Schools and clubs that teach programming need a two-wheel robot car kit that a pair of pupils can build, program and rebuild for years. They order class sets from our catalogue, and a technician keeps the cars running. Every wearing part of the drives must therefore come from us as a spare.

The car follows a taped line, avoids obstacles, seeks a light, measures distances ahead and to the sides, and obeys a phone or an infrared handset. Pupils have screwdrivers but no soldering iron. Use is indoors and dry.

It must take an Uno R3 controller (68.6 x 53.3 mm) and protected 18650 cells (18.4 x 67.5 mm), charged outside the car. Its drives must exchange with the common hobby gear motor. That has a shaft 37 mm long over both ends, 5.4 mm across and 3.7 mm over two flats, and two M3 holes 17.5 mm apart, 20.6 mm from the shaft. One switch must stop everything, and a held wheel must not overheat its motor.

We make teaching equipment in a mid-sized works with moulding, machining, sheet-metal, laser, printing and board-assembly shops. Outside suppliers cover castings, springs, fasteners and electronics.

| Need | Target or limit |
|---|---|
| Volume | 5,000 cars a year |
| Works cost without cells | €25 |
| Storage tray, inside | 300 x 200 x 150 mm |
| Mass with cells | 600 g at most |
| Load on the deck | 250 g |
| Speed, loaded, level floor, cells nearly empty | 0.4 m/s at least |
| Ramp, loaded | 1 in 20 |
| Turning round | in a 350 mm maze lane |
| Line | 19 mm black tape |
| Distance sensing | 0.05 to 2 m, 80° to each side |
| Running time | 90 minutes |
| Highest voltage | 12 V |
| Building time for two pupils | 3 hours |

# The design

**Turning in the lane**

I size everything for the heaviest allowed car: 600 g plus 250 g of load, or 8.3 N. I take rolling drag as 5 % of that, 0.42 N, and a 1 in 20 ramp adds another 0.42 N.

The 350 mm lane settles the layout. A steered axle needs room to swing. Four driven wheels turn on the spot, but they double the motors and scrub sideways. Two driven wheels and a swivel caster turn about the middle of the axle, so only the distance to the farthest corner counts. The line sensors need the nose, so the caster goes to the tail, 125 mm behind the axle.

The cells sit above the caster. Two 44 g cells at 114 mm give about 10,000 g mm behind the axle. The sensor head and its servo, some 30 g at 70 mm, give 2,100 g mm ahead of it. The caster therefore stays down. Cells under the deck would lower the weight, but pupils would have to turn the car over to change them.

**Speed on tired cells**

One cell cannot feed the controller's input, which works from 6 V. Two in series give 6.4 to 8.4 V, well under 12 V. The motors are bought size 130 cans for 3 to 6 V, so software holds the duty to 70 %: 5.9 V on full cells and 4.5 V on empty ones.

With 65 mm wheels, 0.4 m/s is 118 rpm. The motor turns at 9,600 rpm on 6 V. A 48 to 1 reduction gives 200 rpm there and 149 rpm on empty cells, or 0.51 m/s unloaded. A 100 to 1 box would pull harder but reach only 0.24 m/s.

On the ramp each wheel needs 0.83 N x 32.5 mm / 2 = 0.014 N m. The drive is rated at 0.026 N m and stalls at 0.078 N m on nearly empty cells.

**A drive we can keep in spares**

A complete bought gear motor would save eight moulds, but then another firm decides whether its gears stay available. At 10,000 drives a year the moulds are bearable, so I buy only the motor, the steel pins and the screws.

The train is 24/9 x 36/12 x 32/16 x 36/12, module 0.5, on two axes 12 mm apart. The first mesh is a pinion on a crown gear, which turns the drive through a right angle and lets the motor lie flat under the deck. Acetal gears mesh with nylon ones in silicone grease.

The motor bridge limits current to 1.0 A, which gives 0.12 N m at the wheel. On the 9 mm pitch radius of the output gear that is 13.3 N. Over a 2.2 mm face, with a form factor of 0.3, the tooth root sees 13.3 / (2.2 x 0.5 x 0.3) = 40 MPa. Moist nylon yields at about 45 MPa, so this leaves little in hand for a short stall. Running at rated torque gives 9 MPa; fatigue from repeated stalls has to be worked out.

The two ABS shells are moulded with 1° of draft and carry the shaft journals directly. Two tapping screws and a PET strap hold the drive together, so it opens with a screwdriver.

Each drive bolts to an aluminium block, 14 x 5 x 25 mm, sawn from bar and tapped for M3. The case stands 11.2 mm above the axle. With the axle at 32.5 mm and the deck's underside at 44 mm, 0.3 mm is left between them.

The wheels are ABS rims with stretched-on TPE tyres. A long hub puts each wheel's inner face 6.5 mm outside the deck's edge.

**A deck without a mould**

The cost limit decides the deck. A moulded tray would look neater, but a large tool would weigh on 5,000 cars a year and freeze the hole pattern. I laser-cut the deck, the servo plate and the head bracket from one 3 mm PETG sheet. Acrylic is stiffer, but it can crack if the car is dropped, and pupils can cut themselves on the cracked edges.

Between axle and caster the deck is weakest at the opening for the leads, where 80 mm of width remains. With the full 8.3 N placed midway between axle and caster, the moment is 8.3 x 139 / 4 = 288 N mm. The section modulus is 120 mm³, so the stress is 2.4 MPa, where PETG yields at about 50 MPa. At a modulus of 2,000 MPa the deck sags 8.3 x 139³ / (48 x 2,000 x 180) = 1.3 mm, and touches nothing. The 250 g load alone, placed there, lifts the line sensors by 0.6 mm.

Across the car, each wheel's 4.2 N acts 40 mm outside its mount, and the mounts are 65 mm apart. If only the 45 mm of solid deck between the servo's well and the opening for the leads took those 168 N mm, it would tilt at each mount by 168 x 65 / (2 x 2,000 x 101) = 0.027. The deck would sink 1.5 mm at the axle and 2.4 mm at the line sensors, which would then touch a 1 in 20 ramp. A steel strip, 76 x 16 x 1.5 mm, therefore lies across the deck from mount to mount, under the heads of their screws. Even alone it sees only 47 MPa, and the deck sinks 0.3 mm at the axle and 0.5 mm at the sensors.

**Low eyes and a ramp**

Two reflective sensors sit 29 mm apart and straddle the 19 mm tape. They must be close to the floor, but they are also 78 mm ahead of the axle. When the wheels reach a 1 in 20 ramp, the ramp has risen 3.9 mm under them. Brass standoffs of 30 mm put their faces at 5.9 mm, which leaves 2 mm, or 1.5 mm when the loaded deck sinks. A ramp steeper than about 1 in 14 would touch them.

Two obstacle sensors look out diagonally from the nose, and two photoresistors compare the light on each side.

An ultrasonic module measures distance. Three fixed modules would need no motion, but each sees only a narrow cone, and one on a micro servo scans everything between. A stepper would need a reference switch, and the servo knows its angle. The servo sits in its own small plate over a larger well in the deck, so a micro servo with other screw holes changes only the plate. The module's centre is 36 mm above the bracket's foot, which leaves room for its pins and lead underneath.

**Wiring that pupils can't get badly wrong**

Loose driver boards joined by jumper wires are cheap, but each wire is a possible fault. One shield plugs onto the controller and carries the motor bridge, a 5 V converter, the switch, the phone's radio, the handset's receiver and a socket or header for every lead. Motors have 2 mm pitch keyed plugs and the cells a 2.5 mm one, which cannot enter a motor socket. The plugs of the line sensors, the light sensors and the servo are not keyed, but 5 V is on their middle pin, so a reversed plug does not reverse the supply. On the range sensor it would, and the module could get hot enough to burn fingers. Its lead is therefore soldered to its pins at the works, with a shrink sleeve over each joint against bending as the head turns. Only the keyed plug at the shield is left to pupils, but module and lead are one spare.

A 0.35 A resettable fuse guards each motor and a 3 A one the cells. The switch works two MOSFETs that cut the whole supply. Power from the USB socket or the controller's own jack reaches only the controller, so the wheels stop even with a cable plugged in.

Leads from below rise through an 18 x 26 mm opening behind the axle. All the sensor and motor leads pass one tie and arch down to the shield. It is a hook-and-loop tie that opens by hand, since pupils have no cutter.

**Building and mending**

Drives, boards and cell holder arrive built, with the motor, range sensor and cell leads soldered on. Pupils fit the servo, the nose sensors, the steel strip, the drives and the caster, then the controller, shield and cell holder, and then the head. Plugs, wheels and cells come last. A drive comes off by pulling its plug, opening the tie and undoing two deck screws. The cells snap out without tools.

**Check**

- Tray: met. Length is 248 mm, from the turned head to the trailing caster, width 171 mm and height about 124 mm over the leads.
- Mass: met by a sum of the parts, about 510 g.
- Load: met for strength. Leads cross the free deck, so a load must be strapped over or beside them; neither strap nor platform is in the model yet.
- Speed: met by calculation, about 0.46 m/s loaded on empty cells.
- Ramp: met for torque, 0.014 of the rated 0.026 N m. Clearance isn't shown until tyre squash and mount splay are taken off the 1.5 mm.
- Lane: met. The farthest point is about 153 mm from the axle's middle, so the car needs 306 mm.
- Tape: met for spacing; the trimmer setting is to be tested.
- Distance sensing: met, 90° each way; the module is rated from 20 mm to 4 m.
- Running time: met by calculation. Both motors at their fuses' 0.35 A, plus about 0.25 A for the rest, draw 0.95 A from 2.2 Ah, which lasts 2.3 hours.
- Voltage: met, 8.4 V.
- Held wheel: limited by bridge and fuse, but on nearly empty cells it draws about 0.65 A, and such a fuse surely opens only at about 0.7 A. A lower cut-out has to be worked out, and the motor's temperature tested.
- Interfaces and spares: met. The shaft (37, 5.4 and 3.7 mm) and the holes (17.5 and 20.6 mm) match the hobby motor's. The gears, shafts and shells are our own, and the motor is a common size.
- Single switch: missed while a USB cable or a supply at the controller's jack is plugged in, because the controller then runs on. The wheels, the head and the sensors stop.
- Building time: to be tested.
- Tools: missed. The cell holder's screws need a hexagon key, and must become cross-recessed ones.
- Life: not shown; wear of gears, journals and brushes has to be tested.
- Cost: not costed; parts, moulds and labour have to be summed against the €25. The sheet parts, the sawn mounts and the bought motor, caster, servo and modules serve it.

Weak spots remain. Each mount has both deck screws in one line, 2.5 mm from its edge. A wheel load of 4.2 N, 37.4 mm outside that edge, pulls on them with 63 N together, so the wheels may splay a little. A mount with a wider foot has to be drawn. The turned head reaches 8 mm past the nose and can meet a wall first, so the nose must grow or the servo move back. The plugs at the obstacle sensors are not keyed, and their pin order isn't fixed yet: 5 V must go in the middle.

One question holds up the release: the buyer must say whether the controller may run on from a USB cable or its jack when the car is switched off. If it may not, a way for the switch to cut both of these supplies as well has to be worked out. The model that follows does not have one.

design.py (build123d, millimetres) builds the pieces and their assembly, and ends with product, the parts list, where each made piece names the folder of its shop programs. Its other words: bodies: what moves as one, the first standing still; joins: how the copies of a body hold; joints: a tree, each at 0 in the pose drawn; holds_by: the pair that keeps a setting, or hand, or load; couples: gears, screws, belts and cables; rolls: how it runs on the floor; cables: drawn only; order: each copy with the way it comes from, and how far; show: about six seconds of the product at work; along: threaded on before the wire is fixed; in_place: wound, tied or threaded where it sits; carries: the load of its use; yearly: how many are made in a year; spec: the ratings, loads, sizes and flows of such a product; drives: what moves each axis; tools: tool points with their payload. Part 1 of 3:

FILE: design.py
"""Two-wheel Arduino robot car. The nose points to -x, the left side to -y; the origin lies on the floor under the drive axle."""
import math

from build123d import *


CUT = Mode.SUBTRACT
DRAFT, LEAD_IN = 1, 0.3
SIDES = (-1, 1)  # left, right

# Fasteners
M3_HOLE, M2_HOLE = 3.2, 2.2
NUT_H = 2.4
STANDOFF_AF, SHORT_STANDOFF, LONG_STANDOFF = 4.7, 10, 30

# Deck
SHEET = 3
DECK_Z = 44
DECK_TOP = DECK_Z + SHEET
DECK_HALF = 53
NOSE_X, WING_TIP, WING_ROOT_X = -88, (-44, 70.5), -41
TAIL_CORNER_X, TAIL_X = 140, 150
WIRE_WAY_X, WIRE_WAY = 15, (18, 26)  # opening for the leads from below
SPARE_HOLE_AHEAD = 7  # an empty hole ahead of each caster screw

# Wheel
AXLE_Z = 32.5
TRACK = 145
RIM_HALF, LIP_R, LIP_T, SEAT_R, WELL_R, STEP_Z, BARREL_R = 13, 26.5, 1.5, 25.2, 23.4, 9.5, 22
RIM_WALL = 1.3
SPOKES, SPOKE_TIP, SPOKE_CROTCH_R, SPOKE_BACK, SPOKE_FACE = 5, 6, 10.3, 4, 11.5
RECESS_D, RECESS_Z, BOSS_D, BOSS_Z, HUB_D = 15, 6, 9.5, 9.5, 8.4
TYRE_R, TYRE_HALF, TYRE_WALL, TYRE_CROWN = AXLE_Z, 12.8, 2, 0.8
BEAD_R = SEAT_R - 0.55  # the beads are stretched onto their seats
TREAD_BLOCKS, TREAD_DEPTH = 24, 0.9
WHEEL_TURN = (40, 20)

# Gearbox; its own z runs along the wheel shaft toward the wheel
GEARBOX_Y = 44.5
CASE_R, CASE_HALF, CASE_FRONT, CASE_CORNER, CASE_WALL, CASE_FLOOR = 11.2, 9.4, -26.5, 4, 1.2, 1.4
CASE_ROOM = CASE_HALF - CASE_FLOOR
NECK_FRONT, NECK_R, NECK_HALF = -38, 11.15, 8.7
FIXING_X, FIXING_PITCH, FIXING_D = -20.6, 17.5, 3.1  # TT gear motor fixing
FIXINGS = [(FIXING_X, s * FIXING_PITCH / 2) for s in SIDES]
CASE_SCREWS, CASE_SCREW_SEAT = [(-23.3, s * 4.9) for s in SIDES], 6.4
CASE_PEGS, PEG_D = [(8.3, s * 8.3) for s in SIDES], 1.5
LUG_X, LUG_LENGTH, LUG_WIDTH, LUG_HEIGHT = -31, 2.9, 3.6, 1.1
SHAFT_D, SHAFT_FLATS, SHAFT_END = 5.4, 3.7, 18.5  # TT wheel shaft
JOURNAL_D, JOURNAL_END, COLLAR_D = 6.8, 9.9, 9
HUB_END = GEARBOX_Y + JOURNAL_END - TRACK / 2
SOCKET_PLAY, CRUSH_RIB, PRESS = 0.2, 1, 0.08  # the rim grips the shaft by one rib on each flat, and goes on with about 50 N
RUN = 0.2
PIN_D, IDLER_PIN, OUTPUT_PIN = 2, 19, 30  # both pins are plain from end to end
GEAR_BORE, PRESS_BORE, IDLER_SEAT = 2.1, 1.94, 1.97  # drilled to run on a pin; tight in acetal; tight in ABS
IDLER_FOOT, IDLER_NUB = -8.4, 2  # the idler pin is pressed home in the outer shell and located by the inner one

# Gear train, 24/9 x 36/12 x 32/16 x 36/12 = 48 to 1, in silicone grease
MODULE, PRESSURE_ANGLE, TOOTH_THINNING, SHIFT = 0.5, 20, 0.05, 0.3
PINION_TEETH, CROWN_TEETH, SMALL_TEETH, LARGE_TEETH, SECOND_TEETH, THIRD_TEETH = 9, 24, 12, 36, 16, 32
IDLER_X = -MODULE * (SMALL_TEETH + LARGE_TEETH) / 2
GEAR_END = CASE_ROOM - 0.1
GEAR_HUB_D = 4.4
END_PLAY = 0.4  # of the output shaft in the case, and of the second gear on that shaft
COLLAR_END = CASE_ROOM - END_PLAY / 2
PINION_X, PINION_LENGTH = -21, 4.9
CROWN_END, CROWN_BACK, CROWN_ROOT, CROWN_TIP, CROWN_R = -6.8, -4.4, -3, -1.95, 7
SECOND_WHEEL, SECOND_PINION = (-6.7, -4.9), (-2, 5.2)
THIRD_WHEEL = (3.2, 5)
OUTPUT_WHEEL = (SECOND_PINION[1] + END_PLAY / 2, 7.6)

# Size 130 motor and its strap
MOTOR_D, MOTOR_FLATS, MOTOR_LENGTH, MOTOR_CAP, MOTOR_BOSS_D, CAP_BOSS_D, MOTOR_SHAFT = 20, 15, 25, 5, 6, 10, 9.5
MOTOR_BACK = CASE_FRONT - MOTOR_LENGTH
PINION_BORE_DEPTH = CASE_FRONT + MOTOR_SHAFT - PINION_X
CAN_TAB_W, CAN_TAB_L = 2.4, 1.5
MOTOR_TAGS = [(MOTOR_BACK + 2.5, s * 6.2, -10) for s in SIDES]
STRAP_T, STRAP_WIDTH, STRAP_EYE_D, STRAP_BEND, STRAP_END = 0.6, 10, 16.6, 1.5, -27.9
STRAP_SLOT = (LUG_LENGTH + 0.3, LUG_WIDTH + 0.3)

# Motor mount
MOUNT_W, MOUNT_T, MOUNT_H, MOUNT_SCREW_PITCH, MOUNT_THREAD = 14, 5, 25, 8.4, 6
MOUNT_Y = GEARBOX_Y - CASE_HALF - MOUNT_T / 2
MOUNT_HOLES = [DECK_Z - AXLE_Z - y for _, y in FIXINGS]
STRIP_W, STRIP_L, STRIP_T = 16, 76, 1.5  # steel strip across the deck, from mount to mount

# SG90 servo, its plate and the head
PAN_X, PAN_ANGLE = -62, 40
SERVO_L, SERVO_W, SERVO_OFFSET, SERVO_EARS, SERVO_HOLE_PITCH = 22.6, 12.2, 5.4, 32.4, 28
SERVO_BELOW, SERVO_EAR_T, SERVO_ABOVE, SERVO_BOSS, SPLINE_TOP, SPLINE_D = 15.9, 2.5, 6.8, 11, 14.2, 4.8
SPLINE_THREAD = 6
SERVO_X = PAN_X + SERVO_OFFSET
SERVO_Z = DECK_TOP + SHEET
SERVO_HOLES = [(SERVO_X + s * SERVO_HOLE_PITCH / 2, 0) for s in SIDES]
SERVO_OPENING, SERVO_WELL = (23.2, 12.8), (35, 15)
SERVO_ENTRY, LEAD_NOTCH = 5.5, (3.5, 4.6)  # the servo goes in this far to the right, where its lead passes a notch, and slides to the middle
PLATE_L, PLATE_W = 44, 41
PLATE_SCREWS = [(SERVO_X + i * 17, j * 16) for i in SIDES for j in SIDES]
HORN_TOP, HORN_T, HORN_ARM, HORN_SCREW_Y = 16.2, 1.8, 15, 10
FOOT_Z = SERVO_Z + HORN_TOP
BRACKET_FRONT, FOOT_BACK, BRACKET_BEND = -10.5, 11, 3
STEM_W, FACE_W, FACE_BOTTOM, FACE_TOP = 31, 50, 91, 115
WINDOW_W, WINDOW_BOTTOM, WINDOW_TOP = 19, 73, 94
RANGER_W, RANGER_H, RANGER_Z, RANGER_GAP = 45, 20, 102, 3  # HC-SR04
CAN_D, CAN_L, CAN_PITCH = 16, 12, 26
RANGER_HOLES = [(i * 20.5, j * 8.3) for j in (1, -1) for i in SIDES]
RANGER_PLUG_TILT = 22

# One-inch swivel caster
CASTER_X, CASTER_TURN, CASTER_TRAIL, ROLLER_D, ROLLER_W = 125, -95, 14, 25, 13
CASTER_PLATE, CASTER_T = (32, 38), 1.2
FORK_TOP, FORK_R, FORK_HALF, KINGPIN_D, CASTER_AXLE_D = 28.6, 13, 8.4, 7, 4
CASTER_TOP = DECK_Z - SHORT_STANDOFF
CASTER_HOLES = [(i * 11.5, j * 15) for i in SIDES for j in SIDES]

# Cell holder
HOLDER_X, HOLDER_W, HOLDER_L, HOLDER_END_H, HOLDER_SIDE_H, HOLDER_WALL = 114.5, 41, 77.5, 18.5, 13.5, 1.5
HOLDER_CORNER = 3
STACK_Z = DECK_TOP + SHORT_STANDOFF
CELL_D, CELL_L, CELL_X, CELL_Z = 18.4, 67.5, 9.75, 11.8  # protected 18650
HOLDER_SCREWS, HOLDER_PAD = [(0, s * 21) for s in SIDES], 2.5
CLIP_L, CLIP_PITCH, CLIP_TOP = 20, 42, 17
CLIP_BARB, CLIP_LAND, CLIP_WINDOW = 0.8, (15.6, 16), 3  # each clip overhangs its cell by the barb
CLIP_TIP = CELL_X + CELL_D / 2 - CLIP_BARB
DIVIDER_T, DIVIDER_L, SADDLE_PITCH, SADDLE_TOP = 1.2, 31, 14, 7.5  # the divider keeps both cells under their clips
EYELET_D, EYELET_FLANGE_D, EYELET_FLANGE, EYELET_RECESS = 3.2, 5.8, 0.5, 0.6
CONTACT_T, LINK_W, SOLDER_LUG_L = 0.3, 7, 10
HOLDER_ROOM = HOLDER_L / 2 - HOLDER_WALL - 0.1
CONTACT_Y = HOLDER_ROOM - CONTACT_T
SPRING_D, SPRING_TIP_D, SPRING_WIRE, SPRING_COILS, SPRING_FREE = 7.2, 6, 0.6, 3, 9.5  # conical, 2 N/mm, 7.6 N on the cell
SPRING_FLANGE_D = 4.6  # covers the spring's eye, and passes through its tip
SPRING_L, SPRING_BITE = 2 * CONTACT_Y - EYELET_FLANGE - CELL_L, 0.3  # its fitted length; its last turn is drawn this far into the cell that it presses
LUG_LEAN, LUG_EYE, LEAD_HOLE_D = 43, 9, 1.6  # each lead leaves its lug through a hole of its own

# Boards; a seat is (x, y, turn) on its board
PCB, PITCH, XH_PITCH, POST, PAD_HOLE, TAIL = 1.6, 2.54, 2.5, 0.64, 1, 2.8
PH_PITCH, PH_POST, PH_HOLE, PH_L, PH_H, PH_PLUG_H = 2, 0.5, 0.8, 5.9, 6, 8  # JST PH, on the motors only
JUMPER_L, XH_H, XH_PLUG_H, SOCKET_H, HEADER_BEND, SWITCH_STROKE = 14, 7, 9.8, 8.5, 3.9, 2.5
UNO_ORIGIN, UNO_L, UNO_W = (87.2, -31.6), 68.6, 53.3  # Uno R3 outline, holes and headers
UNO_HOLES = [(13.97, 2.54), (66.04, 7.62), (66.04, 35.56)]
UNO_ROWS = [(27.94, 2.54, 8), (50.8, 2.54, 6), (45.72, 50.8, 8), (18.8, 50.8, 10)]
SHIELD_Z = STACK_Z + PCB + SOCKET_H + PITCH
SHIELD_FROM, SHIELD_TO = 8, 66.5
MOTOR_SOCKETS, POWER_SOCKET, SWITCH_SEAT = [(16.5, 27.5, 90), (16.5, 36.5, 90)], (16.5, 7.5, 90), (16.5, 17, 270)
OBSTACLE_SOCKETS, RANGER_SOCKET = [(41, 9.5, 0), (57.5, 9.5, 0)], (40.5, 44.5, 0)
FIELD_SEAT, FIELD_PLUGS = (51, 21.5, 0), 5
RADIO_SEAT, HANDSET_SEAT = (56, 41.5, 0), (62, 33.5, 90)
LINE_AT, LINE_BOARD = (-83, 14.5), (-3.8, 39.5, 11)  # the screw; the board's front, back and width
LINE_SENSOR, LINE_TRIMMER, LINE_HEADER = (7.3, 0, 90), (20, 0, 0), (36.5, 0, 0)
OBSTACLE_AT, OBSTACLE_TURN, OBSTACLE_BOARD = (-40.7, 35.7), 45, (-24.5, 8, 14)
OBSTACLE_EMITTER, OBSTACLE_RECEIVER, OBSTACLE_TRIMMER, OBSTACLE_HEADER = (-22, -3.5, 0), (-22, 3.5, 0), (-8.2, 3.2, 0), (5, 0, 0)
LIGHT_AT, LIGHT_TURN, LIGHT_BOARD = (-72.8, 34.6), 20, (-3.8, 16, 16)
LIGHT_CELL, LIGHT_HEADER, LIGHT_PLUG_TILT, LIGHT_CELL_H = (5.5, -3, 0), (13.5, 0, 0), 15, 14
NOSE_BOARD_Z = DECK_TOP + NUT_H

# Leads
WIRE_D, WIRE_PITCH = 1.3, 1.35  # AWG 24 for cells and motors, AWG 26 for the rest, all drawn alike
TIE_AT, TIE_LEAN, TIE_BORE = (16, 4.5, 83), 20, 11.8


def row(count, pitch=PITCH):
    """Pins in a centred row along x."""
    return [((k - (count - 1) / 2) * pitch, 0) for k in range(count)]


def column(count, pitch=PITCH):
    """Pins in a centred row along y."""
    return [(0, x) for x, _ in row(count, pitch)]


TRIMMER_PINS = [(-PITCH, -1.3), (0, 1.3), (PITCH, -1.3)]
LINE_TRIMMER_PINS = [(-2.5, -2.5), (2.5, 0), (-2.5, 2.5)]
REFLEX_PINS = [(-1.4, 1.27), (-1.4, -1.27), (1.4, -1.27), (1.4, 1.27)]
SWITCH_PINS = [(x, y) for y in (-2.7, 2.7) for x, _ in row(3, XH_PITCH)]
FIELD_PINS = [(x, y) for x, _ in row(FIELD_PLUGS) for _, y in column(3)]
LIGHT_CELL_PINS = column(2, 3.4)
UNO_PINS = [(x + k * PITCH, y) for x, y, count in UNO_ROWS for k in range(count)]


def seat(place, z=PCB):
    """Where a part stands on its board."""
    return Location((place[0], place[1], z), (0, 0, place[2]))


def spot(place, *point):
    return (place * Location(point)).position


def pins_at(place, pins):
    return [tuple(spot(seat(place), x, y, 0))[:2] for x, y in pins]


def polar(radius, degrees):
    return radius * math.cos(math.radians(degrees)), radius * math.sin(math.radians(degrees))


def slope(height, degrees=DRAFT):
    return abs(height) * math.tan(math.radians(degrees))


def block(x, y, z, mode=Mode.ADD):
    """A box between two values on each axis."""
    with Locations((sum(x) / 2, sum(y) / 2, sum(z) / 2)):
        Box(abs(x[1] - x[0]), abs(y[1] - y[0]), abs(z[1] - z[0]), mode=mode)


def span(width, middle=0):
    return middle - width / 2, middle + width / 2


def rounds(d, z, at=((0, 0),), mode=Mode.ADD, draft=0):
    """Upright cylinders from z[0] to z[1]; with draft they are d across at z[0] and narrow toward z[1]."""
    with Locations(*[Location((x, y, sum(z) / 2), (0 if z[1] > z[0] else 180, 0, 0)) for x, y in at]):
        if draft:
            Cone(d / 2, d / 2 - math.copysign(slope(z[1] - z[0], abs(draft)), draft), abs(z[1] - z[0]), mode=mode)
        else:
            Cylinder(d / 2, abs(z[1] - z[0]), mode=mode)


def lead_in(d, z, way, at=((0, 0),), size=LEAD_IN):
    """A chamfer on the mouth, at z, of a bore that runs up (1) or down (-1) from there."""
    rounds(d + 2 * size, (z, z + way * (size + 0.1)), at, CUT, draft=45)


def posts(z, at, size=POST, mode=Mode.ADD):
    """Square contact posts, or the holes that grip them."""
    with Locations(*[(x, y, sum(z) / 2) for x, y in at]):
        Box(size, size, z[1] - z[0], mode=mode)


# ---------------------------------------------------------------- chassis

LINE_SCREWS = [(LINE_AT[0], s * LINE_AT[1]) for s in SIDES]
NOSE_SCREWS = [(x, s * y) for x, y in (LIGHT_AT, OBSTACLE_AT) for s in SIDES]
MOUNT_SCREWS = [(FIXING_X + i * MOUNT_SCREW_PITCH / 2, s * MOUNT_Y) for s in SIDES for i in SIDES]
CASTER_SCREWS = [(CASTER_X + x, y) for x, y in CASTER_HOLES]
UNO_SCREWS = [(UNO_ORIGIN[0] - y, UNO_ORIGIN[1] + x) for x, y in UNO_HOLES]
HOLDER_POSTS = [(HOLDER_X + x, y) for x, y in HOLDER_SCREWS]
SPARE_HOLES = [(x - SPARE_HOLE_AHEAD, y) for x, y in CASTER_SCREWS]


def make_deck():
    with BuildPart() as deck:
        with BuildSketch() as plan:
            with BuildLine():
                tip_x, tip_y = WING_TIP
                ThreePointArc((tip_x, -tip_y), (NOSE_X, 0), WING_TIP)
                ThreePointArc((TAIL_CORNER_X, -DECK_HALF), (TAIL_X, 0), (TAIL_CORNER_X, DECK_HALF))
                for s in SIDES:
                    Polyline((tip_x, s * tip_y), (WING_ROOT_X, s * DECK_HALF), (TAIL_CORNER_X, s * DECK_HALF))
            make_face()
            fillet(plan.vertices().filter_by_position(Axis.X, WING_ROOT_X - 0.1, WING_ROOT_X + 0.1), 4)
            fillet([v for v in plan.vertices() if abs(v.Y) > tip_y - 0.1 or abs(v.X - TAIL_CORNER_X) < 0.1], 1)
            with Locations((SERVO_X, 0)):
                RectangleRounded(*SERVO_WELL, 2, mode=CUT)
            with Locations((WIRE_WAY_X, 0)):
                RectangleRounded(*WIRE_WAY, 5, mode=CUT)
            with Locations(*LINE_SCREWS, *NOSE_SCREWS, *PLATE_SCREWS, *MOUNT_SCREWS, *UNO_SCREWS, *HOLDER_POSTS, *CASTER_SCREWS, *SPARE_HOLES):
                Circle(M3_HOLE / 2, mode=CUT)
        extrude(amount=SHEET)
    return deck.part


def make_servo_plate():
    with BuildPart() as plate:
        with BuildSketch():
            RectangleRounded(PLATE_L, PLATE_W, 2)
            with Locations((0, SERVO_ENTRY / 2)):
                RectangleRounded(SERVO_OPENING[0], SERVO_OPENING[1] + SERVO_ENTRY, 0.6, mode=CUT)  # SG90 opening
            with Locations((-SERVO_OPENING[0] / 2, SERVO_ENTRY)):
                RectangleRounded(2 * LEAD_NOTCH[0], LEAD_NOTCH[1], 1, mode=CUT)
            with Locations(*[(x - SERVO_X, y) for x, y in SERVO_HOLES]):
                Circle(M2_HOLE / 2, mode=CUT)
            with Locations(*[(x - SERVO_X, y) for x, y in PLATE_SCREWS]):
                Circle(M3_HOLE / 2, mode=CUT)
        extrude(amount=SHEET)
    return plate.part


def make_cross_strip():
    """Lies on the deck over both motor mounts, under the heads of their screws."""
    with BuildPart() as strip:
        with BuildSketch():
            RectangleRounded(STRIP_W, STRIP_L, 2)
            with Locations(*[(x - FIXING_X, y) for x, y in MOUNT_SCREWS]):
                Circle(M3_HOLE / 2, mode=CUT)
        extrude(amount=STRIP_T)
    return strip.part


def make_motor_mount():
    """Hangs from z = 0. All four holes are tapped M3: two for the deck, two for the gear motor."""
    with BuildPart() as mount:
        with BuildSketch():
            Rectangle(MOUNT_W, MOUNT_T)
        extrude(amount=-MOUNT_H)
        with BuildSketch(Plane.XZ):
            with Locations(*[(0, -down) for down in MOUNT_HOLES]):
                Circle(1.5)
        extrude(amount=MOUNT_T, both=True, mode=CUT)
        rounds(3, (0, -MOUNT_THREAD), row(2, MOUNT_SCREW_PITCH), CUT)
        rounds(2.5, (0, -MOUNT_THREAD - 2), row(2, MOUNT_SCREW_PITCH), CUT)
    return mount.part


def make_head_bracket():
    """Stands on z = 0 about the pan axis; the sensor's side is -x."""
    top, outer = FACE_TOP - FOOT_Z, BRACKET_BEND + SHEET
    with BuildPart() as bracket:
        with BuildSketch(Plane.XZ) as side:
            Polygon((BRACKET_FRONT, 0), (FOOT_BACK, 0), (FOOT_BACK, SHEET), (BRACKET_FRONT + SHEET, SHEET), (BRACKET_FRONT + SHEET, top), (BRACKET_FRONT, top), align=None)
            fillet(side.vertices().sort_by_distance((BRACKET_FRONT + SHEET, SHEET, 0))[0], BRACKET_BEND)
            fillet(side.vertices().sort_by_distance((BRACKET_FRONT, 0, 0))[0], outer)
        extrude(amount=FACE_W / 2, both=True)
        with BuildSketch(Plane.YZ):
            Rectangle(STEM_W, top, align=(Align.CENTER, Align.MIN))
            with Locations((0, (FACE_BOTTOM + FACE_TOP) / 2 - FOOT_Z)):
                Rectangle(FACE_W, FACE_TOP - FACE_BOTTOM)
            with Locations((0, (WINDOW_BOTTOM + WINDOW_TOP) / 2 - FOOT_Z)):
                RectangleRounded(WINDOW_W, WINDOW_TOP - WINDOW_BOTTOM, 1.5, mode=CUT)
            with Locations(*[(y, RANGER_Z - FOOT_Z + z) for y, z in RANGER_HOLES]):
                Circle(M2_HOLE / 2, mode=CUT)
        extrude(amount=FACE_W, both=True, mode=Mode.INTERSECT)
        rounds(M2_HOLE, (0, SHEET), column(3, HORN_SCREW_Y), CUT)  # the middle screw clamps foot and horn to the spline, the outer two take the torque
    return bracket.part


# ---------------------------------------------------------------- wheel

def shaft_section(less=0):
    """The TT wheel shaft: round with two flats."""
    with BuildSketch() as section:
        Circle((SHAFT_D - less) / 2)
        Rectangle(2 * SHAFT_D, SHAFT_FLATS - less, mode=Mode.INTERSECT)
    return section.sketch


def star(inset, crotch_r):
    """The five spokes in plan, running on into the barrel."""
    crotch = polar(SPOKE_CROTCH_R, 180 / SPOKES)
    lean = (crotch[1] - SPOKE_TIP / 2) / (BARREL_R - crotch[0])
    half = lambda x: SPOKE_TIP / 2 + lean * (BARREL_R - x) - inset * math.hypot(1, lean)
    root = half(0) / (lean + math.tan(math.pi / SPOKES))
    arm = [(root, -half(root)), (LIP_R, -half(LIP_R)), (LIP_R, half(LIP_R))]
    with BuildSketch() as plan:
        Polygon(*[Vector(x, y).rotate(Axis.Z, k * 360 / SPOKES) for k in range(SPOKES) for x, y in arm], align=None)
        fillet([v for v in plan.vertices() if math.hypot(v.X, v.Y) < BARREL_R], crotch_r)
    return plan.sketch


def spoke_dish(less, radius):
    """What lies under the dished face of the spokes, as a section to revolve."""
    with BuildSketch(Plane.XZ) as section:
        Polygon((0, 0), (radius, 0), (radius, STEP_Z - less), (BARREL_R - 1, STEP_Z - less), (SPOKE_CROTCH_R, SPOKE_FACE - less), (0, SPOKE_FACE - less), align=None)
    return section.sketch


def make_rim():
    """The outer face is +z."""
    lip, shoulder = RIM_HALF - LIP_T, STEP_Z - RIM_WALL
    outside = [(WELL_R, shoulder - 0.05), (SEAT_R, shoulder), (SEAT_R, lip - 0.05), (LIP_R, lip), (LIP_R, RIM_HALF - 0.4), (LIP_R - 0.4, RIM_HALF), (SEAT_R - 0.6, RIM_HALF), (SEAT_R - 1.2, RIM_HALF - 1), (SEAT_R - 1.3, STEP_Z), (BARREL_R + 0.2, STEP_Z)]
    with BuildPart() as hollow:  # each spoke is a channel, open to the inside
        extrude(Pos(0, 0, SPOKE_BACK) * star(RIM_WALL, 3 + RIM_WALL), amount=RIM_HALF, taper=DRAFT / 2)
        revolve(spoke_dish(RIM_WALL, LIP_R), Axis.Z, mode=Mode.INTERSECT)
        rounds(2 * BARREL_R - 0.4, (SPOKE_BACK, RIM_HALF), mode=Mode.INTERSECT, draft=DRAFT)
    with BuildPart() as rim:
        extrude(Pos(0, 0, SPOKE_BACK) * star(0, 3), amount=RIM_HALF, taper=DRAFT)
        revolve(spoke_dish(0, WELL_R - 0.5), Axis.Z, mode=Mode.INTERSECT)
        add(hollow.part, mode=CUT)
        with BuildSketch(Plane.XZ):
            Polygon(*outside, (BARREL_R, SPOKE_BACK), *[(r, -z) for r, z in reversed(outside)], align=None)
        revolve(axis=Axis.Z)
        rounds(RECESS_D + 2 * RIM_WALL - 0.2, (SPOKE_FACE - 0.5, RECESS_Z - RIM_WALL), draft=3)
        rounds(RECESS_D, (SPOKE_FACE, RECESS_Z), mode=CUT, draft=3)
        rounds(BOSS_D, (RECESS_Z - 0.5, BOSS_Z), draft=DRAFT)
        rounds(HUB_D, (HUB_END, RECESS_Z - 0.5), draft=-DRAFT)
        socket_top = HUB_END + SHAFT_END - JOURNAL_END + 0.4
        extrude(Pos(0, 0, HUB_END) * shaft_section(-SOCKET_PLAY), amount=socket_top - HUB_END, taper=DRAFT / 2, mode=CUT)
        posts((HUB_END, socket_top), column(2, SHAFT_FLATS - PRESS + CRUSH_RIB), CRUSH_RIB)  # the socket is clear of the shaft, but for a crush rib along each flat
        extrude(Pos(0, 0, socket_top) * shaft_section(PRESS), amount=BOSS_Z - RIM_WALL - socket_top, taper=DRAFT / 2, mode=CUT)
        extrude(Pos(0, 0, HUB_END) * shaft_section(-0.8), amount=0.7, taper=35, mode=CUT)
        rounds(1.8, (RECESS_Z, BOSS_Z), mode=CUT)
    return rim.part


def make_tyre():
    carcass_r, shoulder, bead = TYRE_R - TREAD_DEPTH, TYRE_HALF - 2, RIM_HALF - LIP_T - 0.05
    with BuildPart() as tread:  # one pitch: a chevron of two blocks between two shoulder blocks
        with BuildSketch(Plane.YZ.offset(carcass_r - 1.7)):
            for s in SIDES:
                Polygon(*[(y, s * z) for y, z in [(-1.2, 0.6), (4.4, 0.6), (1.2, 6.2), (-4.4, 6.2)][::s]], align=None)
                Polygon(*[(y, s * z) for y, z in [(-4.2, 7.4), (1.6, 7.4), (1.6, RIM_HALF), (-4.2, RIM_HALF)][::s]], align=None)
        extrude(amount=4, dir=(1, 0, 0))
        with BuildSketch(Plane.XZ):
            tops = [(TYRE_R, 0.3), (TYRE_R - 0.2, 6.8), (TYRE_R - TYRE_CROWN, shoulder + 0.4), (TYRE_R - 1.5, TYRE_HALF - 0.8), (SEAT_R, TYRE_HALF - 0.8)]
            Polygon(*tops, *[(r, -z) for r, z in reversed(tops)], align=None)
        revolve(axis=Axis.Z, mode=Mode.INTERSECT)
    with BuildPart() as tyre:
        with BuildSketch(Plane.XZ):  # the carcass is a hollow ring with a bead on each seat of the rim
            crown, flank = carcass_r - TYRE_WALL, TYRE_HALF - TYRE_WALL
            with BuildLine():
                ThreePointArc((carcass_r - TYRE_CROWN, -shoulder), (carcass_r, 0), (carcass_r - TYRE_CROWN, shoulder))
                ThreePointArc((crown - TYRE_CROWN, 1 - flank), (crown, 0), (crown - TYRE_CROWN, flank - 1))
                for s in SIDES:
                    RadiusArc((carcass_r - TYRE_CROWN, s * shoulder), (TYRE_R - 3.6, s * TYRE_HALF), -s * 2.2)
                    flanks = [(TYRE_R - 3.6, TYRE_HALF), (LIP_R + 0.6, TYRE_HALF), (LIP_R + 0.1, TYRE_HALF - 0.4), (LIP_R + 0.1, bead), (BEAD_R, bead), (BEAD_R, flank - 1.3), (LIP_R, flank - 1.3), (LIP_R + 1.3, flank - 0.2), (crown - TYRE_CROWN, flank - 1)]
                    Polyline(*[(r, s * z) for r, z in flanks])
            make_face()
        revolve(axis=Axis.Z)
        with PolarLocations(0, TREAD_BLOCKS):
            add(tread.part)
    return tyre.part


# ---------------------------------------------------------------- gearbox

def spur(teeth, z, shift=0, half_step=False, addendum=1):
    """An involute outline at height z, with a tooth on +x, or a gap if half_step."""
    angle = math.radians(PRESSURE_ANGLE)
    pitch_r = MODULE * teeth / 2
    base_r, tip_r, root_r = pitch_r * math.cos(angle), pitch_r + MODULE * (addendum + shift), pitch_r - MODULE * (1.25 - shift)
    involute = lambda a: math.tan(a) - a
    thickness = MODULE * (math.pi / 2 + 2 * shift * math.tan(angle)) - TOOTH_THINNING
    half = lambda r: math.degrees(thickness / 2 / pitch_r + involute(angle) - involute(math.acos(min(base_r / r, 1))))
    start = max(base_r, root_r) if base_r > root_r + 0.1 else root_r
    flank = (start, (2 * start + tip_r) / 3, tip_r)
    edges = []
    for k in range(teeth):
        middle = (k + half_step / 2) * 360 / teeth
        at = lambda r, side, ahead=0: (*polar(r, middle + ahead + side * half(r)), z)
        edges += [Edge.make_three_point_arc(*[at(r, side) for r in flank]) for side in SIDES]
        edges += [Edge.make_line(at(tip_r, -1), at(tip_r, 1)), Edge.make_line(at(root_r, 1), at(root_r, -1, 360 / teeth))]
        if start > root_r:
            edges += [Edge.make_line(at(root_r, side), at(start, side)) for side in SIDES]
    return Face(Wire(edges))


def teeth_between(count, z, **form):
    extrude(spur(count, z[0], **form), amount=z[1] - z[0], dir=(0, 0, 1))


def running_bore(ends):
    rounds(GEAR_BORE, ends, mode=CUT)
    for z, way in zip(ends, (1, -1)):
        lead_in(GEAR_BORE, z, way)


def make_pinion():
    """Pressed on until the motor's shaft meets the floor of its bore."""
    with BuildPart() as pinion:
        teeth_between(PINION_TEETH, (0, PINION_LENGTH), shift=0.25, addendum=0.95)
        rounds(PRESS_BORE, (0, PINION_BORE_DEPTH), mode=CUT)
        lead_in(PRESS_BORE, 0, 1)
    return pinion.part


def make_crown_gear():
    with BuildPart() as tooth:  # a face tooth: steep at the inside, flatter at the rim
        for radius, tip, root in ((5.7, 0.5, 0.8), (CROWN_R - 0.1, 0.3, 1.5)):
            with BuildSketch(Plane.YZ.offset(radius)):
                Polygon((-root / 2, CROWN_ROOT - 0.05), (root / 2, CROWN_ROOT - 0.05), (tip / 2, CROWN_TIP), (-tip / 2, CROWN_TIP), align=None)
        loft(ruled=True)
    with BuildPart() as gear:
        teeth_between(SMALL_TEETH, (CROWN_END, CROWN_BACK), shift=SHIFT)
        rounds(2 * CROWN_R, (CROWN_BACK, CROWN_ROOT))
        with PolarLocations(0, CROWN_TEETH, start_angle=180 / CROWN_TEETH):
            add(tooth.part)
        rounds(GEAR_HUB_D, (CROWN_ROOT, -0.05), draft=DRAFT)
        running_bore((CROWN_END, -0.05))
    return gear.part


def make_second_gear():
    with BuildPart() as gear:
        teeth_between(LARGE_TEETH, SECOND_WHEEL, shift=-SHIFT, half_step=True)
        rounds(MODULE * (SECOND_TEETH + 2) + 0.2, (SECOND_WHEEL[1], SECOND_PINION[0]), draft=DRAFT)
        teeth_between(SECOND_TEETH, SECOND_PINION)
        running_bore((SECOND_WHEEL[0], SECOND_PINION[1]))
    return gear.part


def make_third_gear():
    with BuildPart() as gear:
        teeth_between(THIRD_TEETH, THIRD_WHEEL, half_step=True)
        teeth_between(SMALL_TEETH, (THIRD_WHEEL[1], GEAR_END), shift=SHIFT)
        rounds(GEAR_HUB_D, (THIRD_WHEEL[0], 0.05), draft=DRAFT)
        running_bore((0.05, GEAR_END))
    return gear.part


def wheel_shaft(face, collar_from):
    """Collar, journal and flatted end. The pin bottoms in the bore: that sets the end play, and takes the push of fitting the wheel."""
    rounds(COLLAR_D, (collar_from, COLLAR_END))
    rounds(JOURNAL_D, (COLLAR_END, JOURNAL_END - LEAD_IN))
    rounds(JOURNAL_D, (JOURNAL_END - LEAD_IN, JOURNAL_END), draft=45)
    extrude(Pos(0, 0, JOURNAL_END) * shaft_section(), amount=SHAFT_END - JOURNAL_END - 0.5)
    extrude(Pos(0, 0, SHAFT_END - 0.5) * shaft_section(), amount=0.5, taper=30)
    rounds(PRESS_BORE, (face, OUTPUT_PIN / 2), mode=CUT)
    lead_in(PRESS_BORE, face, 1)


def make_output_gear():
    with BuildPart() as gear:
        teeth_between(LARGE_TEETH, OUTPUT_WHEEL, shift=-SHIFT, half_step=True)
        wheel_shaft(*OUTPUT_WHEEL)
    return gear.part


def make_shaft_end():
    """The idle end of the output shaft; no torque passes through the pin."""
    face = END_PLAY / 2 - SECOND_WHEEL[0]
    with BuildPart() as end:
        wheel_shaft(face, face)
    return end.part


def case_plan(inset):
    with BuildSketch() as plan:
        with Locations(((CASE_FRONT + CASE_R) / 2, 0)):
            Rectangle(CASE_R - CASE_FRONT - 2 * inset, 2 * (CASE_R - inset))
        fillet(plan.vertices().group_by(Axis.X)[-1], CASE_CORNER - inset)
    return plan.sketch


def neck_section(radius, half, front, back):
    """Half of a flatted cylinder along x, with draft on its ends."""
    with BuildPart() as neck:
        with BuildSketch():
            with Locations(((front + back) / 2, 0)):
                Rectangle(back - front, 4 * radius)
        extrude(amount=half, taper=DRAFT)
        Cylinder(radius, -4 * NECK_FRONT, rotation=(0, 90, 0), mode=Mode.INTERSECT)
    return neck.part


def gearbox_shell(outer):
    """Half of the case, open toward -z. The outer half takes the screw heads, the inner half their threads."""
    idler = [(IDLER_X, 0)]
    with BuildPart() as shell:
        extrude(case_plan(0), amount=CASE_HALF, taper=DRAFT)
        fillet(shell.faces().sort_by(Axis.Z)[-1].edges(), 0.4)
        add(neck_section(NECK_R, NECK_HALF, NECK_FRONT, CASE_FRONT + 1))
        extrude(case_plan(CASE_WALL), amount=CASE_ROOM, taper=DRAFT, mode=CUT)
        add(neck_section(MOTOR_D / 2 + 0.05, MOTOR_FLATS / 2 + 0.05, NECK_FRONT - 1, CASE_FRONT + slope(MOTOR_FLATS / 2)), mode=CUT)
        with BuildSketch(Plane.XY.offset(CASE_ROOM)):  # a block in each front corner carries the bolt and the screw
            for s in SIDES:
                corner = [(CASE_FRONT + 0.6, 3.6), (-23.3, 2.7), (-21.4, 3.6), (-18, 7.6), (-18, CASE_R - 0.6), (CASE_FRONT + 0.6, CASE_R - 0.6)]
                Polygon(*[(x, s * y) for x, y in corner[::s]], align=None)
        extrude(amount=CASE_ROOM, dir=(0, 0, -1), taper=DRAFT / 2)
        rounds(PEG_D + 2.4, (CASE_ROOM, 0), CASE_PEGS, draft=DRAFT)
        with BuildSketch():  # eye at the tail
            with Locations((CASE_R + 2.2, 0)):
                RectangleRounded(5.6, 5.4, 0.8)
                with Locations((0.3, 0)):
                    Circle(1.3, mode=CUT)
        extrude(amount=CASE_WALL)
        with BuildSketch(Plane.XZ):  # strap lug with its lead-in
            Polygon((LUG_X - LUG_LENGTH, NECK_HALF), (LUG_X, NECK_HALF), (LUG_X, NECK_HALF + LUG_HEIGHT), (LUG_X - 0.7, NECK_HALF + LUG_HEIGHT), align=None)
        extrude(amount=LUG_WIDTH / 2, both=True)
        with BuildSketch(Plane.YZ.offset(CASE_FRONT - 1)):  # seat of the motor's bearing boss
            Circle(MOTOR_BOSS_D / 2 + 0.05)
        extrude(amount=2.8, mode=CUT)
        rounds(JOURNAL_D + RUN, (CASE_ROOM - 1, CASE_HALF), mode=CUT)
        lead_in(JOURNAL_D + RUN, CASE_ROOM, 1)
        rounds(1.7, (0, CASE_ROOM - 1), [(-24.2, s * 8.6) for s in SIDES], CUT, draft=DRAFT / 2)
        if outer:
            rounds(GEAR_HUB_D, (CASE_HALF - 0.5, CASE_HALF + IDLER_NUB), idler)
            rounds(IDLER_SEAT, (CASE_ROOM - 1, IDLER_FOOT + IDLER_PIN), idler, CUT)
            lead_in(IDLER_SEAT, CASE_ROOM, 1, idler)
            rounds(6.2, (CASE_ROOM + 0.5, CASE_SCREW_SEAT - 1.3), [(x + 0.1, y) for x, y in CASE_SCREWS])
            rounds(4.4, (CASE_SCREW_SEAT, CASE_HALF), CASE_SCREWS, CUT, draft=-DRAFT / 2)
            rounds(2.4, (CASE_SCREW_SEAT, 0), CASE_SCREWS, CUT, draft=-DRAFT / 2)
            rounds(PEG_D, (0, -1.7), CASE_PEGS, draft=2)
            rounds(PEG_D - 2 * slope(1.7, 2), (-1.7, -1.7 - LEAD_IN), CASE_PEGS, draft=45)
        else:
            rounds(GEAR_HUB_D, (CASE_ROOM + 0.5, 0.1 - CROWN_END), idler)
            rounds(PIN_D + 0.05, (0, RUN - IDLER_FOOT), idler, CUT)
            lead_in(PIN_D + 0.05, 0.1 - CROWN_END, 1, idler, 0.5)
            rounds(1.8, (0, CASE_ROOM), CASE_SCREWS, CUT, draft=DRAFT / 2)
            rounds(PEG_D + 0.1, (0, 3), CASE_PEGS, CUT, draft=DRAFT / 2)
            lead_in(PEG_D + 0.1, 0, 1, CASE_PEGS)
            lead_in(1.8, 0, 1, CASE_SCREWS)
        rounds(FIXING_D, (CASE_HALF, 0), FIXINGS, CUT, draft=-DRAFT / 2)
    return shell.part


def make_outer_shell():
    return gearbox_shell(True)


def make_inner_shell():
    return gearbox_shell(False)


def make_motor_strap():
    """Lies round the brush cap and hooks over both lugs."""
    half, back = NECK_HALF + STRAP_T, MOTOR_BACK - STRAP_T
    with BuildPart() as strap:
        with BuildSketch(Plane.XZ) as side:
            with Locations((back, 0)):
                Rectangle(STRAP_END - back, 2 * half, align=(Align.MIN, Align.CENTER))
            fillet(side.vertices().group_by(Axis.X)[0], STRAP_BEND + STRAP_T)
            with Locations((MOTOR_BACK, 0)):
                RectangleRounded(2 * MOTOR_LENGTH, 2 * NECK_HALF, STRAP_BEND, align=(Align.MIN, Align.CENTER), mode=CUT)
        extrude(amount=STRAP_WIDTH / 2, both=True)
        with BuildSketch(Plane.YZ.offset(back)):
            Circle(STRAP_EYE_D / 2)
            Rectangle(STRAP_EYE_D, 2 * (NECK_HALF - STRAP_BEND), mode=Mode.INTERSECT)
        extrude(amount=STRAP_T)
        with BuildSketch(Plane.YZ.offset(back)):
            Circle(CAP_BOSS_D / 2 + 0.15)
        extrude(amount=STRAP_T, mode=CUT)
        block((LUG_X - STRAP_SLOT[0], LUG_X), span(STRAP_SLOT[1]), span(4 * half), CUT)
    return strap.part


def motor_section(x, wall=0):
    with BuildSketch(Plane.YZ.offset(x)) as section:
        Circle(MOTOR_D / 2 - wall)
        Rectangle(MOTOR_D, MOTOR_FLATS - 2 * wall, mode=Mode.INTERSECT)
    return section.sketch


def along_motor(d, x, mode=Mode.ADD):
    with Locations((sum(x) / 2, 0, 0)):
        Cylinder(d / 2, x[1] - x[0], rotation=(0, 90, 0), mode=mode)


def make_motor_can():
    """Steel can with its two magnets and front bush."""
    with BuildPart() as can:
        extrude(motor_section(MOTOR_BACK + MOTOR_CAP), amount=MOTOR_LENGTH - MOTOR_CAP)
        fillet(can.faces().sort_by(Axis.X)[-1].edges(), 0.6)
        along_motor(MOTOR_BOSS_D, (CASE_FRONT - 1, CASE_FRONT + 1.6))
        extrude(motor_section(MOTOR_BACK + MOTOR_CAP, 0.6), amount=3, mode=CUT)
        along_motor(13.6, (MOTOR_BACK, CASE_FRONT - 1), CUT)
        along_motor(PIN_D + 0.05, (MOTOR_BACK, 0), CUT)
        for s in SIDES:  # tabs that hold the brush cap
            block(span(2 * CAN_TAB_L, MOTOR_BACK + MOTOR_CAP), span(CAN_TAB_W), (s * (MOTOR_FLATS / 2 - 0.6), s * MOTOR_FLATS / 2))
    return can.part


def make_motor_cap():
    """Brush cap with its rear bush and two solder tags."""
    with BuildPart() as cap:
        extrude(motor_section(MOTOR_BACK), amount=MOTOR_CAP)
        fillet(cap.faces().sort_by(Axis.X)[0].edges(), 1)
        along_motor(CAP_BOSS_D, (MOTOR_BACK - 2, MOTOR_BACK))
        along_motor(9, (MOTOR_BACK + 1, CASE_FRONT), CUT)
        along_motor(PIN_D + 0.05, (MOTOR_BACK - 3, 0), CUT)
        for s in SIDES:
            block((MOTOR_BACK, MOTOR_BACK + MOTOR_CAP), span(CAN_TAB_W + 0.4), (s * (MOTOR_FLATS / 2 - 0.6), s * MOTOR_FLATS), CUT)
        for x, y, z in MOTOR_TAGS:
            block(span(2, x), span(0.4, y), (z, -5))
    return cap.part


def make_motor_rotor():
    """Shaft, commutator and three-pole armature along z; the can's front face is at z = 0."""
    with BuildPart() as rotor:
        with BuildSketch(Plane.XY.offset(-16)):
            Circle(6.4)
            with PolarLocations(6.4, 3):
                Rectangle(7, 1.6, mode=CUT)
        extrude(amount=12.5)
        rounds(4.5, (1.2 - MOTOR_LENGTH, -1.2))
        rounds(PIN_D, (-MOTOR_LENGTH - 3, MOTOR_SHAFT))
        chamfer(rotor.edges().sort_by(Axis.Z)[-1], LEAD_IN)
    return rotor.part


# ---------------------------------------------------------------- cell holder

def holder_room(height):
    """The drafted room inside the holder, from its floor up."""
    with BuildPart() as room:
        with BuildSketch(Plane.XY.offset(HOLDER_WALL)):
            RectangleRounded(HOLDER_W - 2 * HOLDER_WALL, 2 * HOLDER_ROOM - 0.15, 0.8)
        extrude(amount=height, taper=-DRAFT / 2)
    return room.part


def clip_windows():
    """The way up through the floor by which the underside of each clip is formed."""
    wall_x = HOLDER_W / 2 - HOLDER_WALL
    outline = [(wall_x - CLIP_WINDOW, 0), (wall_x + 0.35, 0), (wall_x + 0.2, HOLDER_SIDE_H - 0.1), (CLIP_TIP, CLIP_LAND[0]), (wall_x - CLIP_WINDOW + 0.8, CLIP_LAND[0])]
    with BuildPart() as windows:
        for _, y in column(2, CLIP_PITCH):
            with BuildSketch(Plane.XZ.offset(y)):
                for s in SIDES:
                    Polygon(*[(s * x, z) for x, z in outline[::s]], align=None)
            extrude(amount=CLIP_L / 2 + 1, both=True)
    return windows.part


def make_cell_holder():
    """The cells lie along y."""
    side, shoulder = HOLDER_W / 2, HOLDER_END_H - HOLDER_CORNER
    clip = [(CLIP_TIP, HOLDER_SIDE_H - 1), (side - 0.5, HOLDER_SIDE_H - 1), (side, HOLDER_SIDE_H), (side - 0.2, CLIP_LAND[0] - 0.6), (side - 1, CLIP_TOP), (CLIP_TIP + 0.6, CLIP_TOP), (CLIP_TIP, CLIP_LAND[1])]
    with BuildPart() as saddle:  # a web that cradles both cells and braces the divider
        with BuildSketch(Plane.XZ):
            Polygon((-CELL_X - 4, HOLDER_WALL), (CELL_X + 4, HOLDER_WALL), (CELL_X + 4, HOLDER_PAD + 1.5), (CELL_X, SADDLE_TOP), (-CELL_X, SADDLE_TOP), (-CELL_X - 4, HOLDER_PAD + 1.5), align=None)
            with Locations((-CELL_X, CELL_Z), (CELL_X, CELL_Z)):
                Circle(CELL_D / 2 + 0.03, mode=CUT)
        extrude(amount=1, both=True)
        with BuildSketch(Plane.XY.offset(HOLDER_WALL)):
            Rectangle(HOLDER_W, 1)
        extrude(amount=SADDLE_TOP, taper=DRAFT / 2, mode=Mode.INTERSECT)
    with BuildPart() as holder:
        with BuildSketch(Plane.XZ) as end:
            foot, top = side - slope(HOLDER_SIDE_H, DRAFT / 2), side - slope(shoulder - HOLDER_SIDE_H)
            with BuildLine():
                Polyline((-top, shoulder), (-side, HOLDER_SIDE_H), (-foot, 0), (foot, 0), (side, HOLDER_SIDE_H), (top, shoulder))
                Line((HOLDER_CORNER - top, HOLDER_END_H), (top - HOLDER_CORNER, HOLDER_END_H))
                for s in SIDES:
                    RadiusArc((s * top, shoulder), (s * (top - HOLDER_CORNER), HOLDER_END_H), -s * HOLDER_CORNER)
            make_face()
            fillet(end.vertices().group_by(Axis.Y)[0], 1)
        extrude(amount=HOLDER_L / 2, both=True)
        add(holder_room(HOLDER_END_H), mode=CUT)
        block(span(2 * HOLDER_W), span(2 * HOLDER_ROOM + 0.1), (HOLDER_SIDE_H, HOLDER_L), CUT)
        for _, y in column(2, CLIP_PITCH):  # two clips over each cell
            with BuildSketch(Plane.XZ.offset(y)):
                for s in SIDES:
                    Polygon(*[(s * x, z) for x, z in clip[::s]], align=None)
            extrude(amount=CLIP_L / 2, both=True)
        add(clip_windows(), mode=CUT)
        rounds(9.5, (HOLDER_WALL, HOLDER_PAD), HOLDER_SCREWS, draft=20)
        with Locations(*[(x, y, HOLDER_PAD) for x, y in HOLDER_SCREWS]):
            CounterSinkHole(M3_HOLE / 2, 3.4, counter_sink_angle=90)
        with BuildSketch(Plane.XZ):
            with Locations((-CELL_X, CELL_Z), (CELL_X, CELL_Z)):
                Circle(EYELET_D / 2 + 0.05)
        extrude(amount=HOLDER_L, both=True, mode=CUT)
        with BuildSketch(Plane.XZ):
            down, inward = polar(LUG_EYE, LUG_LEAN)
            with Locations(*[(s * (CELL_X - inward), CELL_Z - down) for s in SIDES]):
                Circle(LEAD_HOLE_D / 2)
        extrude(amount=HOLDER_L, mode=CUT)
        for s in SIDES:
            with BuildSketch(Plane.XZ.offset(s * HOLDER_L / 2)):
                with Locations((-CELL_X, CELL_Z), (CELL_X, CELL_Z)):
                    Circle(4.5)
                with Locations((0, CELL_Z - 1)):
                    SlotOverall(9, 1, rotation=90)
            extrude(amount=-s * EYELET_RECESS, mode=CUT)
        with BuildSketch(Plane.XY.offset(HOLDER_WALL)):
            Rectangle(DIVIDER_T, DIVIDER_L)
        extrude(amount=CLIP_TOP - HOLDER_WALL, taper=DRAFT / 2)
        with Locations(*column(3, SADDLE_PITCH)):
            add(saddle.part)
    return holder.part


def make_cell_link():
    """Joins the two cells in series"""
    with BuildPart() as link:
        with BuildSketch():
            SlotCenterToCenter(2 * CELL_X, LINK_W)
            with Locations(*row(2, 2 * CELL_X)):
                Circle(EYELET_D / 2 + 0.05, mode=CUT)
        extrude(amount=CONTACT_T)
    return link.part


def make_solder_lug():
    with BuildPart() as lug:
        with BuildSketch():
            Circle(LINK_W / 2)
            Rectangle(SOLDER_LUG_L, 3, align=(Align.MIN, Align.CENTER))
            Circle(EYELET_D / 2 + 0.05, mode=CUT)
        extrude(amount=CONTACT_T)
    return lug.part


def make_eyelet(flange=EYELET_FLANGE_D, trapped=0):
    """As set; z = 0 is the face of the lug or link, +z points into the holder. trapped: what lies between that face and the flange."""
    grip = HOLDER_L / 2 - EYELET_RECESS - CONTACT_Y
    with BuildPart() as eyelet:
        rounds(EYELET_D, (trapped, -grip))
        rounds(flange, (trapped, trapped + EYELET_FLANGE))
        rounds(EYELET_FLANGE_D - 0.4, (-grip, -grip - 0.7))
        fillet(eyelet.edges().sort_by(Axis.Z)[0], 0.6)
        rounds(2.4, span(10), mode=CUT)
    return eyelet.part


def make_contact_spring():
    """As fitted. Its first turn is a flat eye, which the eyelet's flange clamps to the lug or link; flange and punch pass inside the coils"""
    eye, base, tip = (EYELET_D + SPRING_WIRE) / 2 + 0.02, (SPRING_D - SPRING_WIRE) / 2, (SPRING_TIP_D - SPRING_WIRE) / 2
    low, high = SPRING_WIRE / 2, SPRING_L + SPRING_BITE - SPRING_WIRE / 2
    runs = [(270, eye, eye, low, low), (120, eye, base, low, low), (180, base, base, low, low), (360 * SPRING_COILS, base, tip, low, high), (240, tip, tip, high, high)]  # degrees, radii, heights
    points = []
    for degrees, r0, r1, z0, z1 in runs:
        for k in range(degrees // 30):
            part = k * 30 / degrees
            points.append((*polar(r0 + (r1 - r0) * math.sin(part * math.pi / 2) ** 2, 30 * len(points)), z0 + (z1 - z0) * part))
    with BuildPart() as spring:
        with BuildLine() as wire:
            Spline(*points)
        with BuildSketch(Plane(wire.line @ 0, z_dir=wire.line % 0)):
            Circle(SPRING_WIRE / 2)
        sweep(is_frenet=True)
    return spring.part


def make_cell():
    with BuildPart() as cell:
        rounds(CELL_D, (0, CELL_L - 1.2))
        chamfer(cell.edges().filter_by(GeomType.CIRCLE), 0.45)
        rounds(6.6, (CELL_L - 1.2, CELL_L))
    return cell.part


# ---------------------------------------------------------------- servo and range sensor

def spline(z):
    """The servo's 20-tooth output spline."""
    with BuildSketch(Plane.XY.offset(z)) as section:
        Polygon(*[polar(SPLINE_D / 2 - 0.2 * (k % 2), k * 9) for k in range(40)], align=None)
    return section.sketch

def make_servo_case():
    """About the output axis; z = 0 is the underside of the ears."""
    with BuildPart() as case:
        with BuildSketch(Plane.XY.offset(-SERVO_BELOW)):
            with Locations((SERVO_OFFSET, 0)):
                RectangleRounded(SERVO_L, SERVO_W, 0.8)
        extrude(amount=SERVO_BELOW + SERVO_ABOVE)
        for z in (4.5 - SERVO_BELOW, -1.5):  # seams of the three case parts
            with BuildSketch(Plane.XY.offset(z)):
                with Locations((SERVO_OFFSET, 0)):
                    Rectangle(SERVO_EARS, SERVO_EARS)
                    RectangleRounded(SERVO_L - 0.4, SERVO_W - 0.4, 0.6, mode=CUT)
            extrude(amount=0.25, mode=CUT)
        with BuildSketch():
            with Locations((SERVO_OFFSET, 0)):
                RectangleRounded(SERVO_EARS, SERVO_W - 0.2, 1)
                with Locations(*row(2, SERVO_HOLE_PITCH)):
                    Circle(M2_HOLE / 2, mode=CUT)
                with Locations(*row(2, SERVO_EARS - 2)):
                    Rectangle(2.4, 1.1, mode=CUT)
        extrude(amount=SERVO_EAR_T)
        with BuildSketch(Plane.XY.offset(SERVO_ABOVE)):
            Circle(5.7)
            with Locations((4, 0)):
                SlotOverall(9.6, 5.6)
        extrude(amount=SERVO_BOSS - SERVO_ABOVE)
        fillet(case.faces().sort_by(Axis.Z)[-1].edges(), 0.4)
        rounds(SPLINE_D + 0.2, (SERVO_ABOVE, SERVO_BOSS), mode=CUT)
        screws = [(SERVO_OFFSET + i * (SERVO_L / 2 - 2), j * (SERVO_W / 2 - 2)) for i in SIDES for j in SIDES]  # four case screws, sunk in the bottom cap
        rounds(2.8, (-SERVO_BELOW, 1.2 - SERVO_BELOW), screws, CUT)
        rounds(2.2, (1.2 - SERVO_BELOW, 0.3 - SERVO_BELOW), screws, draft=15)
        rounds(9.4, (SERVO_ABOVE - 0.1, SERVO_ABOVE + 2.1), mode=CUT)
    return case.part


def make_servo_output():
    with BuildPart() as output:
        rounds(9, (SERVO_ABOVE, SERVO_ABOVE + 2))
        rounds(SPLINE_D, (SERVO_ABOVE, SERVO_BOSS + 0.3))
        extrude(spline(SERVO_BOSS + 0.3), amount=SPLINE_TOP - SERVO_BOSS - 0.3)
        rounds(2, (SPLINE_TOP - SPLINE_THREAD, SPLINE_TOP), mode=CUT)
    return output.part


def make_servo_horn():
    with BuildPart() as horn:
        rounds(7, (SERVO_BOSS + 0.5, HORN_TOP))
        with BuildSketch(Plane.XY.offset(HORN_TOP)):
            Polygon((3.2, 0), (2, HORN_ARM - 2), (-2, HORN_ARM - 2), (-3.2, 0), (-2, 2 - HORN_ARM), (2, 2 - HORN_ARM), align=None)
            with Locations(*column(2, 2 * HORN_ARM - 4)):
                Circle(2)
            with Locations(*column(2, 2 * HORN_SCREW_Y)):
                Circle(0.65, mode=CUT)
            with Locations(*column(2, 2 * HORN_SCREW_Y + 6), *column(2, 2 * HORN_SCREW_Y - 6)):
                Circle(0.5, mode=CUT)
        extrude(amount=-HORN_T)
        extrude(spline(SERVO_BOSS), amount=SPLINE_TOP - SERVO_BOSS, mode=CUT)
        rounds(M2_HOLE, (SPLINE_TOP, HORN_TOP), mode=CUT)
        rounds(4.6, (SPLINE_TOP + 1, HORN_TOP), mode=CUT)
    return horn.part


# The range sensor's own z looks forward from the back of its board, and its y is up.
RANGER_MOUTH = Location((0, 0.3 - RANGER_H / 2, -1.7), (90 + RANGER_PLUG_TILT, 0, 0))


def make_range_board():
    with BuildPart() as board:
        with BuildSketch():
            Rectangle(RANGER_W, RANGER_H)
            with Locations(*RANGER_HOLES):
                Circle(0.9, mode=CUT)
        extrude(amount=PCB)
        for x in (-13, 0, 13):  # three chips on the back
            block(span(8.6, x), span(3.9, 3), (-1.5, 0))
        rounds(1.7, (PCB, PCB + 1.2), [(x, 1.4 - RANGER_H / 2) for x, _ in row(4)], draft=25)  # solder joints of the header
        with Locations(RANGER_MOUTH):
            block(span(4 * PITCH), span(PITCH), (-PITCH, 0))
            posts((0, 6), row(4))
    return board.part


def make_range_sleeve():
    """Shrunk over one pin of the range sensor and the wire soldered to it."""
    with BuildPart() as sleeve:
        rounds(2.2, (0, JUMPER_L))
        posts((0, 6.5), [(0, 0)], POST - 0.02, CUT)
    return sleeve.part


def make_transducer_can():
    with BuildPart() as can:
        rounds(CAN_D, (0, CAN_L))
        fillet(can.edges().sort_by(Axis.Z)[-1], 0.6)
        rounds(CAN_D - 3, (CAN_L - 1.6, CAN_L), mode=CUT)
    return can.part


def make_transducer_mesh():
    with BuildPart() as mesh:
        rounds(CAN_D - 3, (CAN_L - 1.6, CAN_L - 0.6))
    return mesh.part


def make_crystal():
    """HC-49S"""
    with BuildPart() as crystal:
        with BuildSketch():
            SlotOverall(10.2, 3.8)
        extrude(amount=3.4)
        fillet(crystal.faces().sort_by(Axis.Z)[-1].edges(), 0.5)
        with BuildSketch():
            SlotOverall(11, 4.6)
        extrude(amount=0.5)
    return crystal.part


def make_sensor_spacer():
    with BuildPart() as spacer:
        rounds(3.4, (0, RANGER_GAP))
        rounds(1.8, (0, RANGER_GAP), mode=CUT)
    return spacer.part


# ---------------------------------------------------------------- caster; z = 0 is the floor

def make_caster_plate():
    with BuildPart() as plate:
        with BuildSketch(Plane.XY.offset(CASTER_TOP)):
            RectangleRounded(*CASTER_PLATE, 4)
            with Locations(*row(2, CASTER_PLATE[0] + 77.5), *column(2, CASTER_PLATE[1] + 78.5)):
                Circle(40, mode=CUT)
            with Locations(*CASTER_HOLES):
                Circle(1.8, mode=CUT)
        extrude(amount=-CASTER_T)
        rounds(2 * FORK_R, (CASTER_TOP - CASTER_T, FORK_TOP + 1.6), draft=20)  # upper race
        rounds(2 * FORK_R - 4, (FORK_TOP + 1.6, FORK_TOP + 0.1))  # ring of balls
        rounds(2 * FORK_R - 3, (CASTER_TOP, FORK_TOP + 2.8), mode=CUT, draft=20)
        rounds(KINGPIN_D, (FORK_TOP - 2, CASTER_TOP - 1.4))
        rounds(KINGPIN_D + 7, (FORK_TOP - CASTER_T - 0.1, FORK_TOP - CASTER_T - 1.3), draft=30)
    return plate.part


def fork_plan(inset):
    with BuildSketch() as plan:
        radius, half = FORK_R - inset, FORK_HALF - inset
        with BuildLine():
            ThreePointArc(polar(radius, 68), (-radius, 0), polar(radius, -68))
            Polyline(polar(radius, -68), (CASTER_TRAIL - 3, -half), (CASTER_TRAIL + 6, -half), (CASTER_TRAIL + 6, half), (CASTER_TRAIL - 3, half), polar(radius, 68))
        make_face()
    return plan.sketch
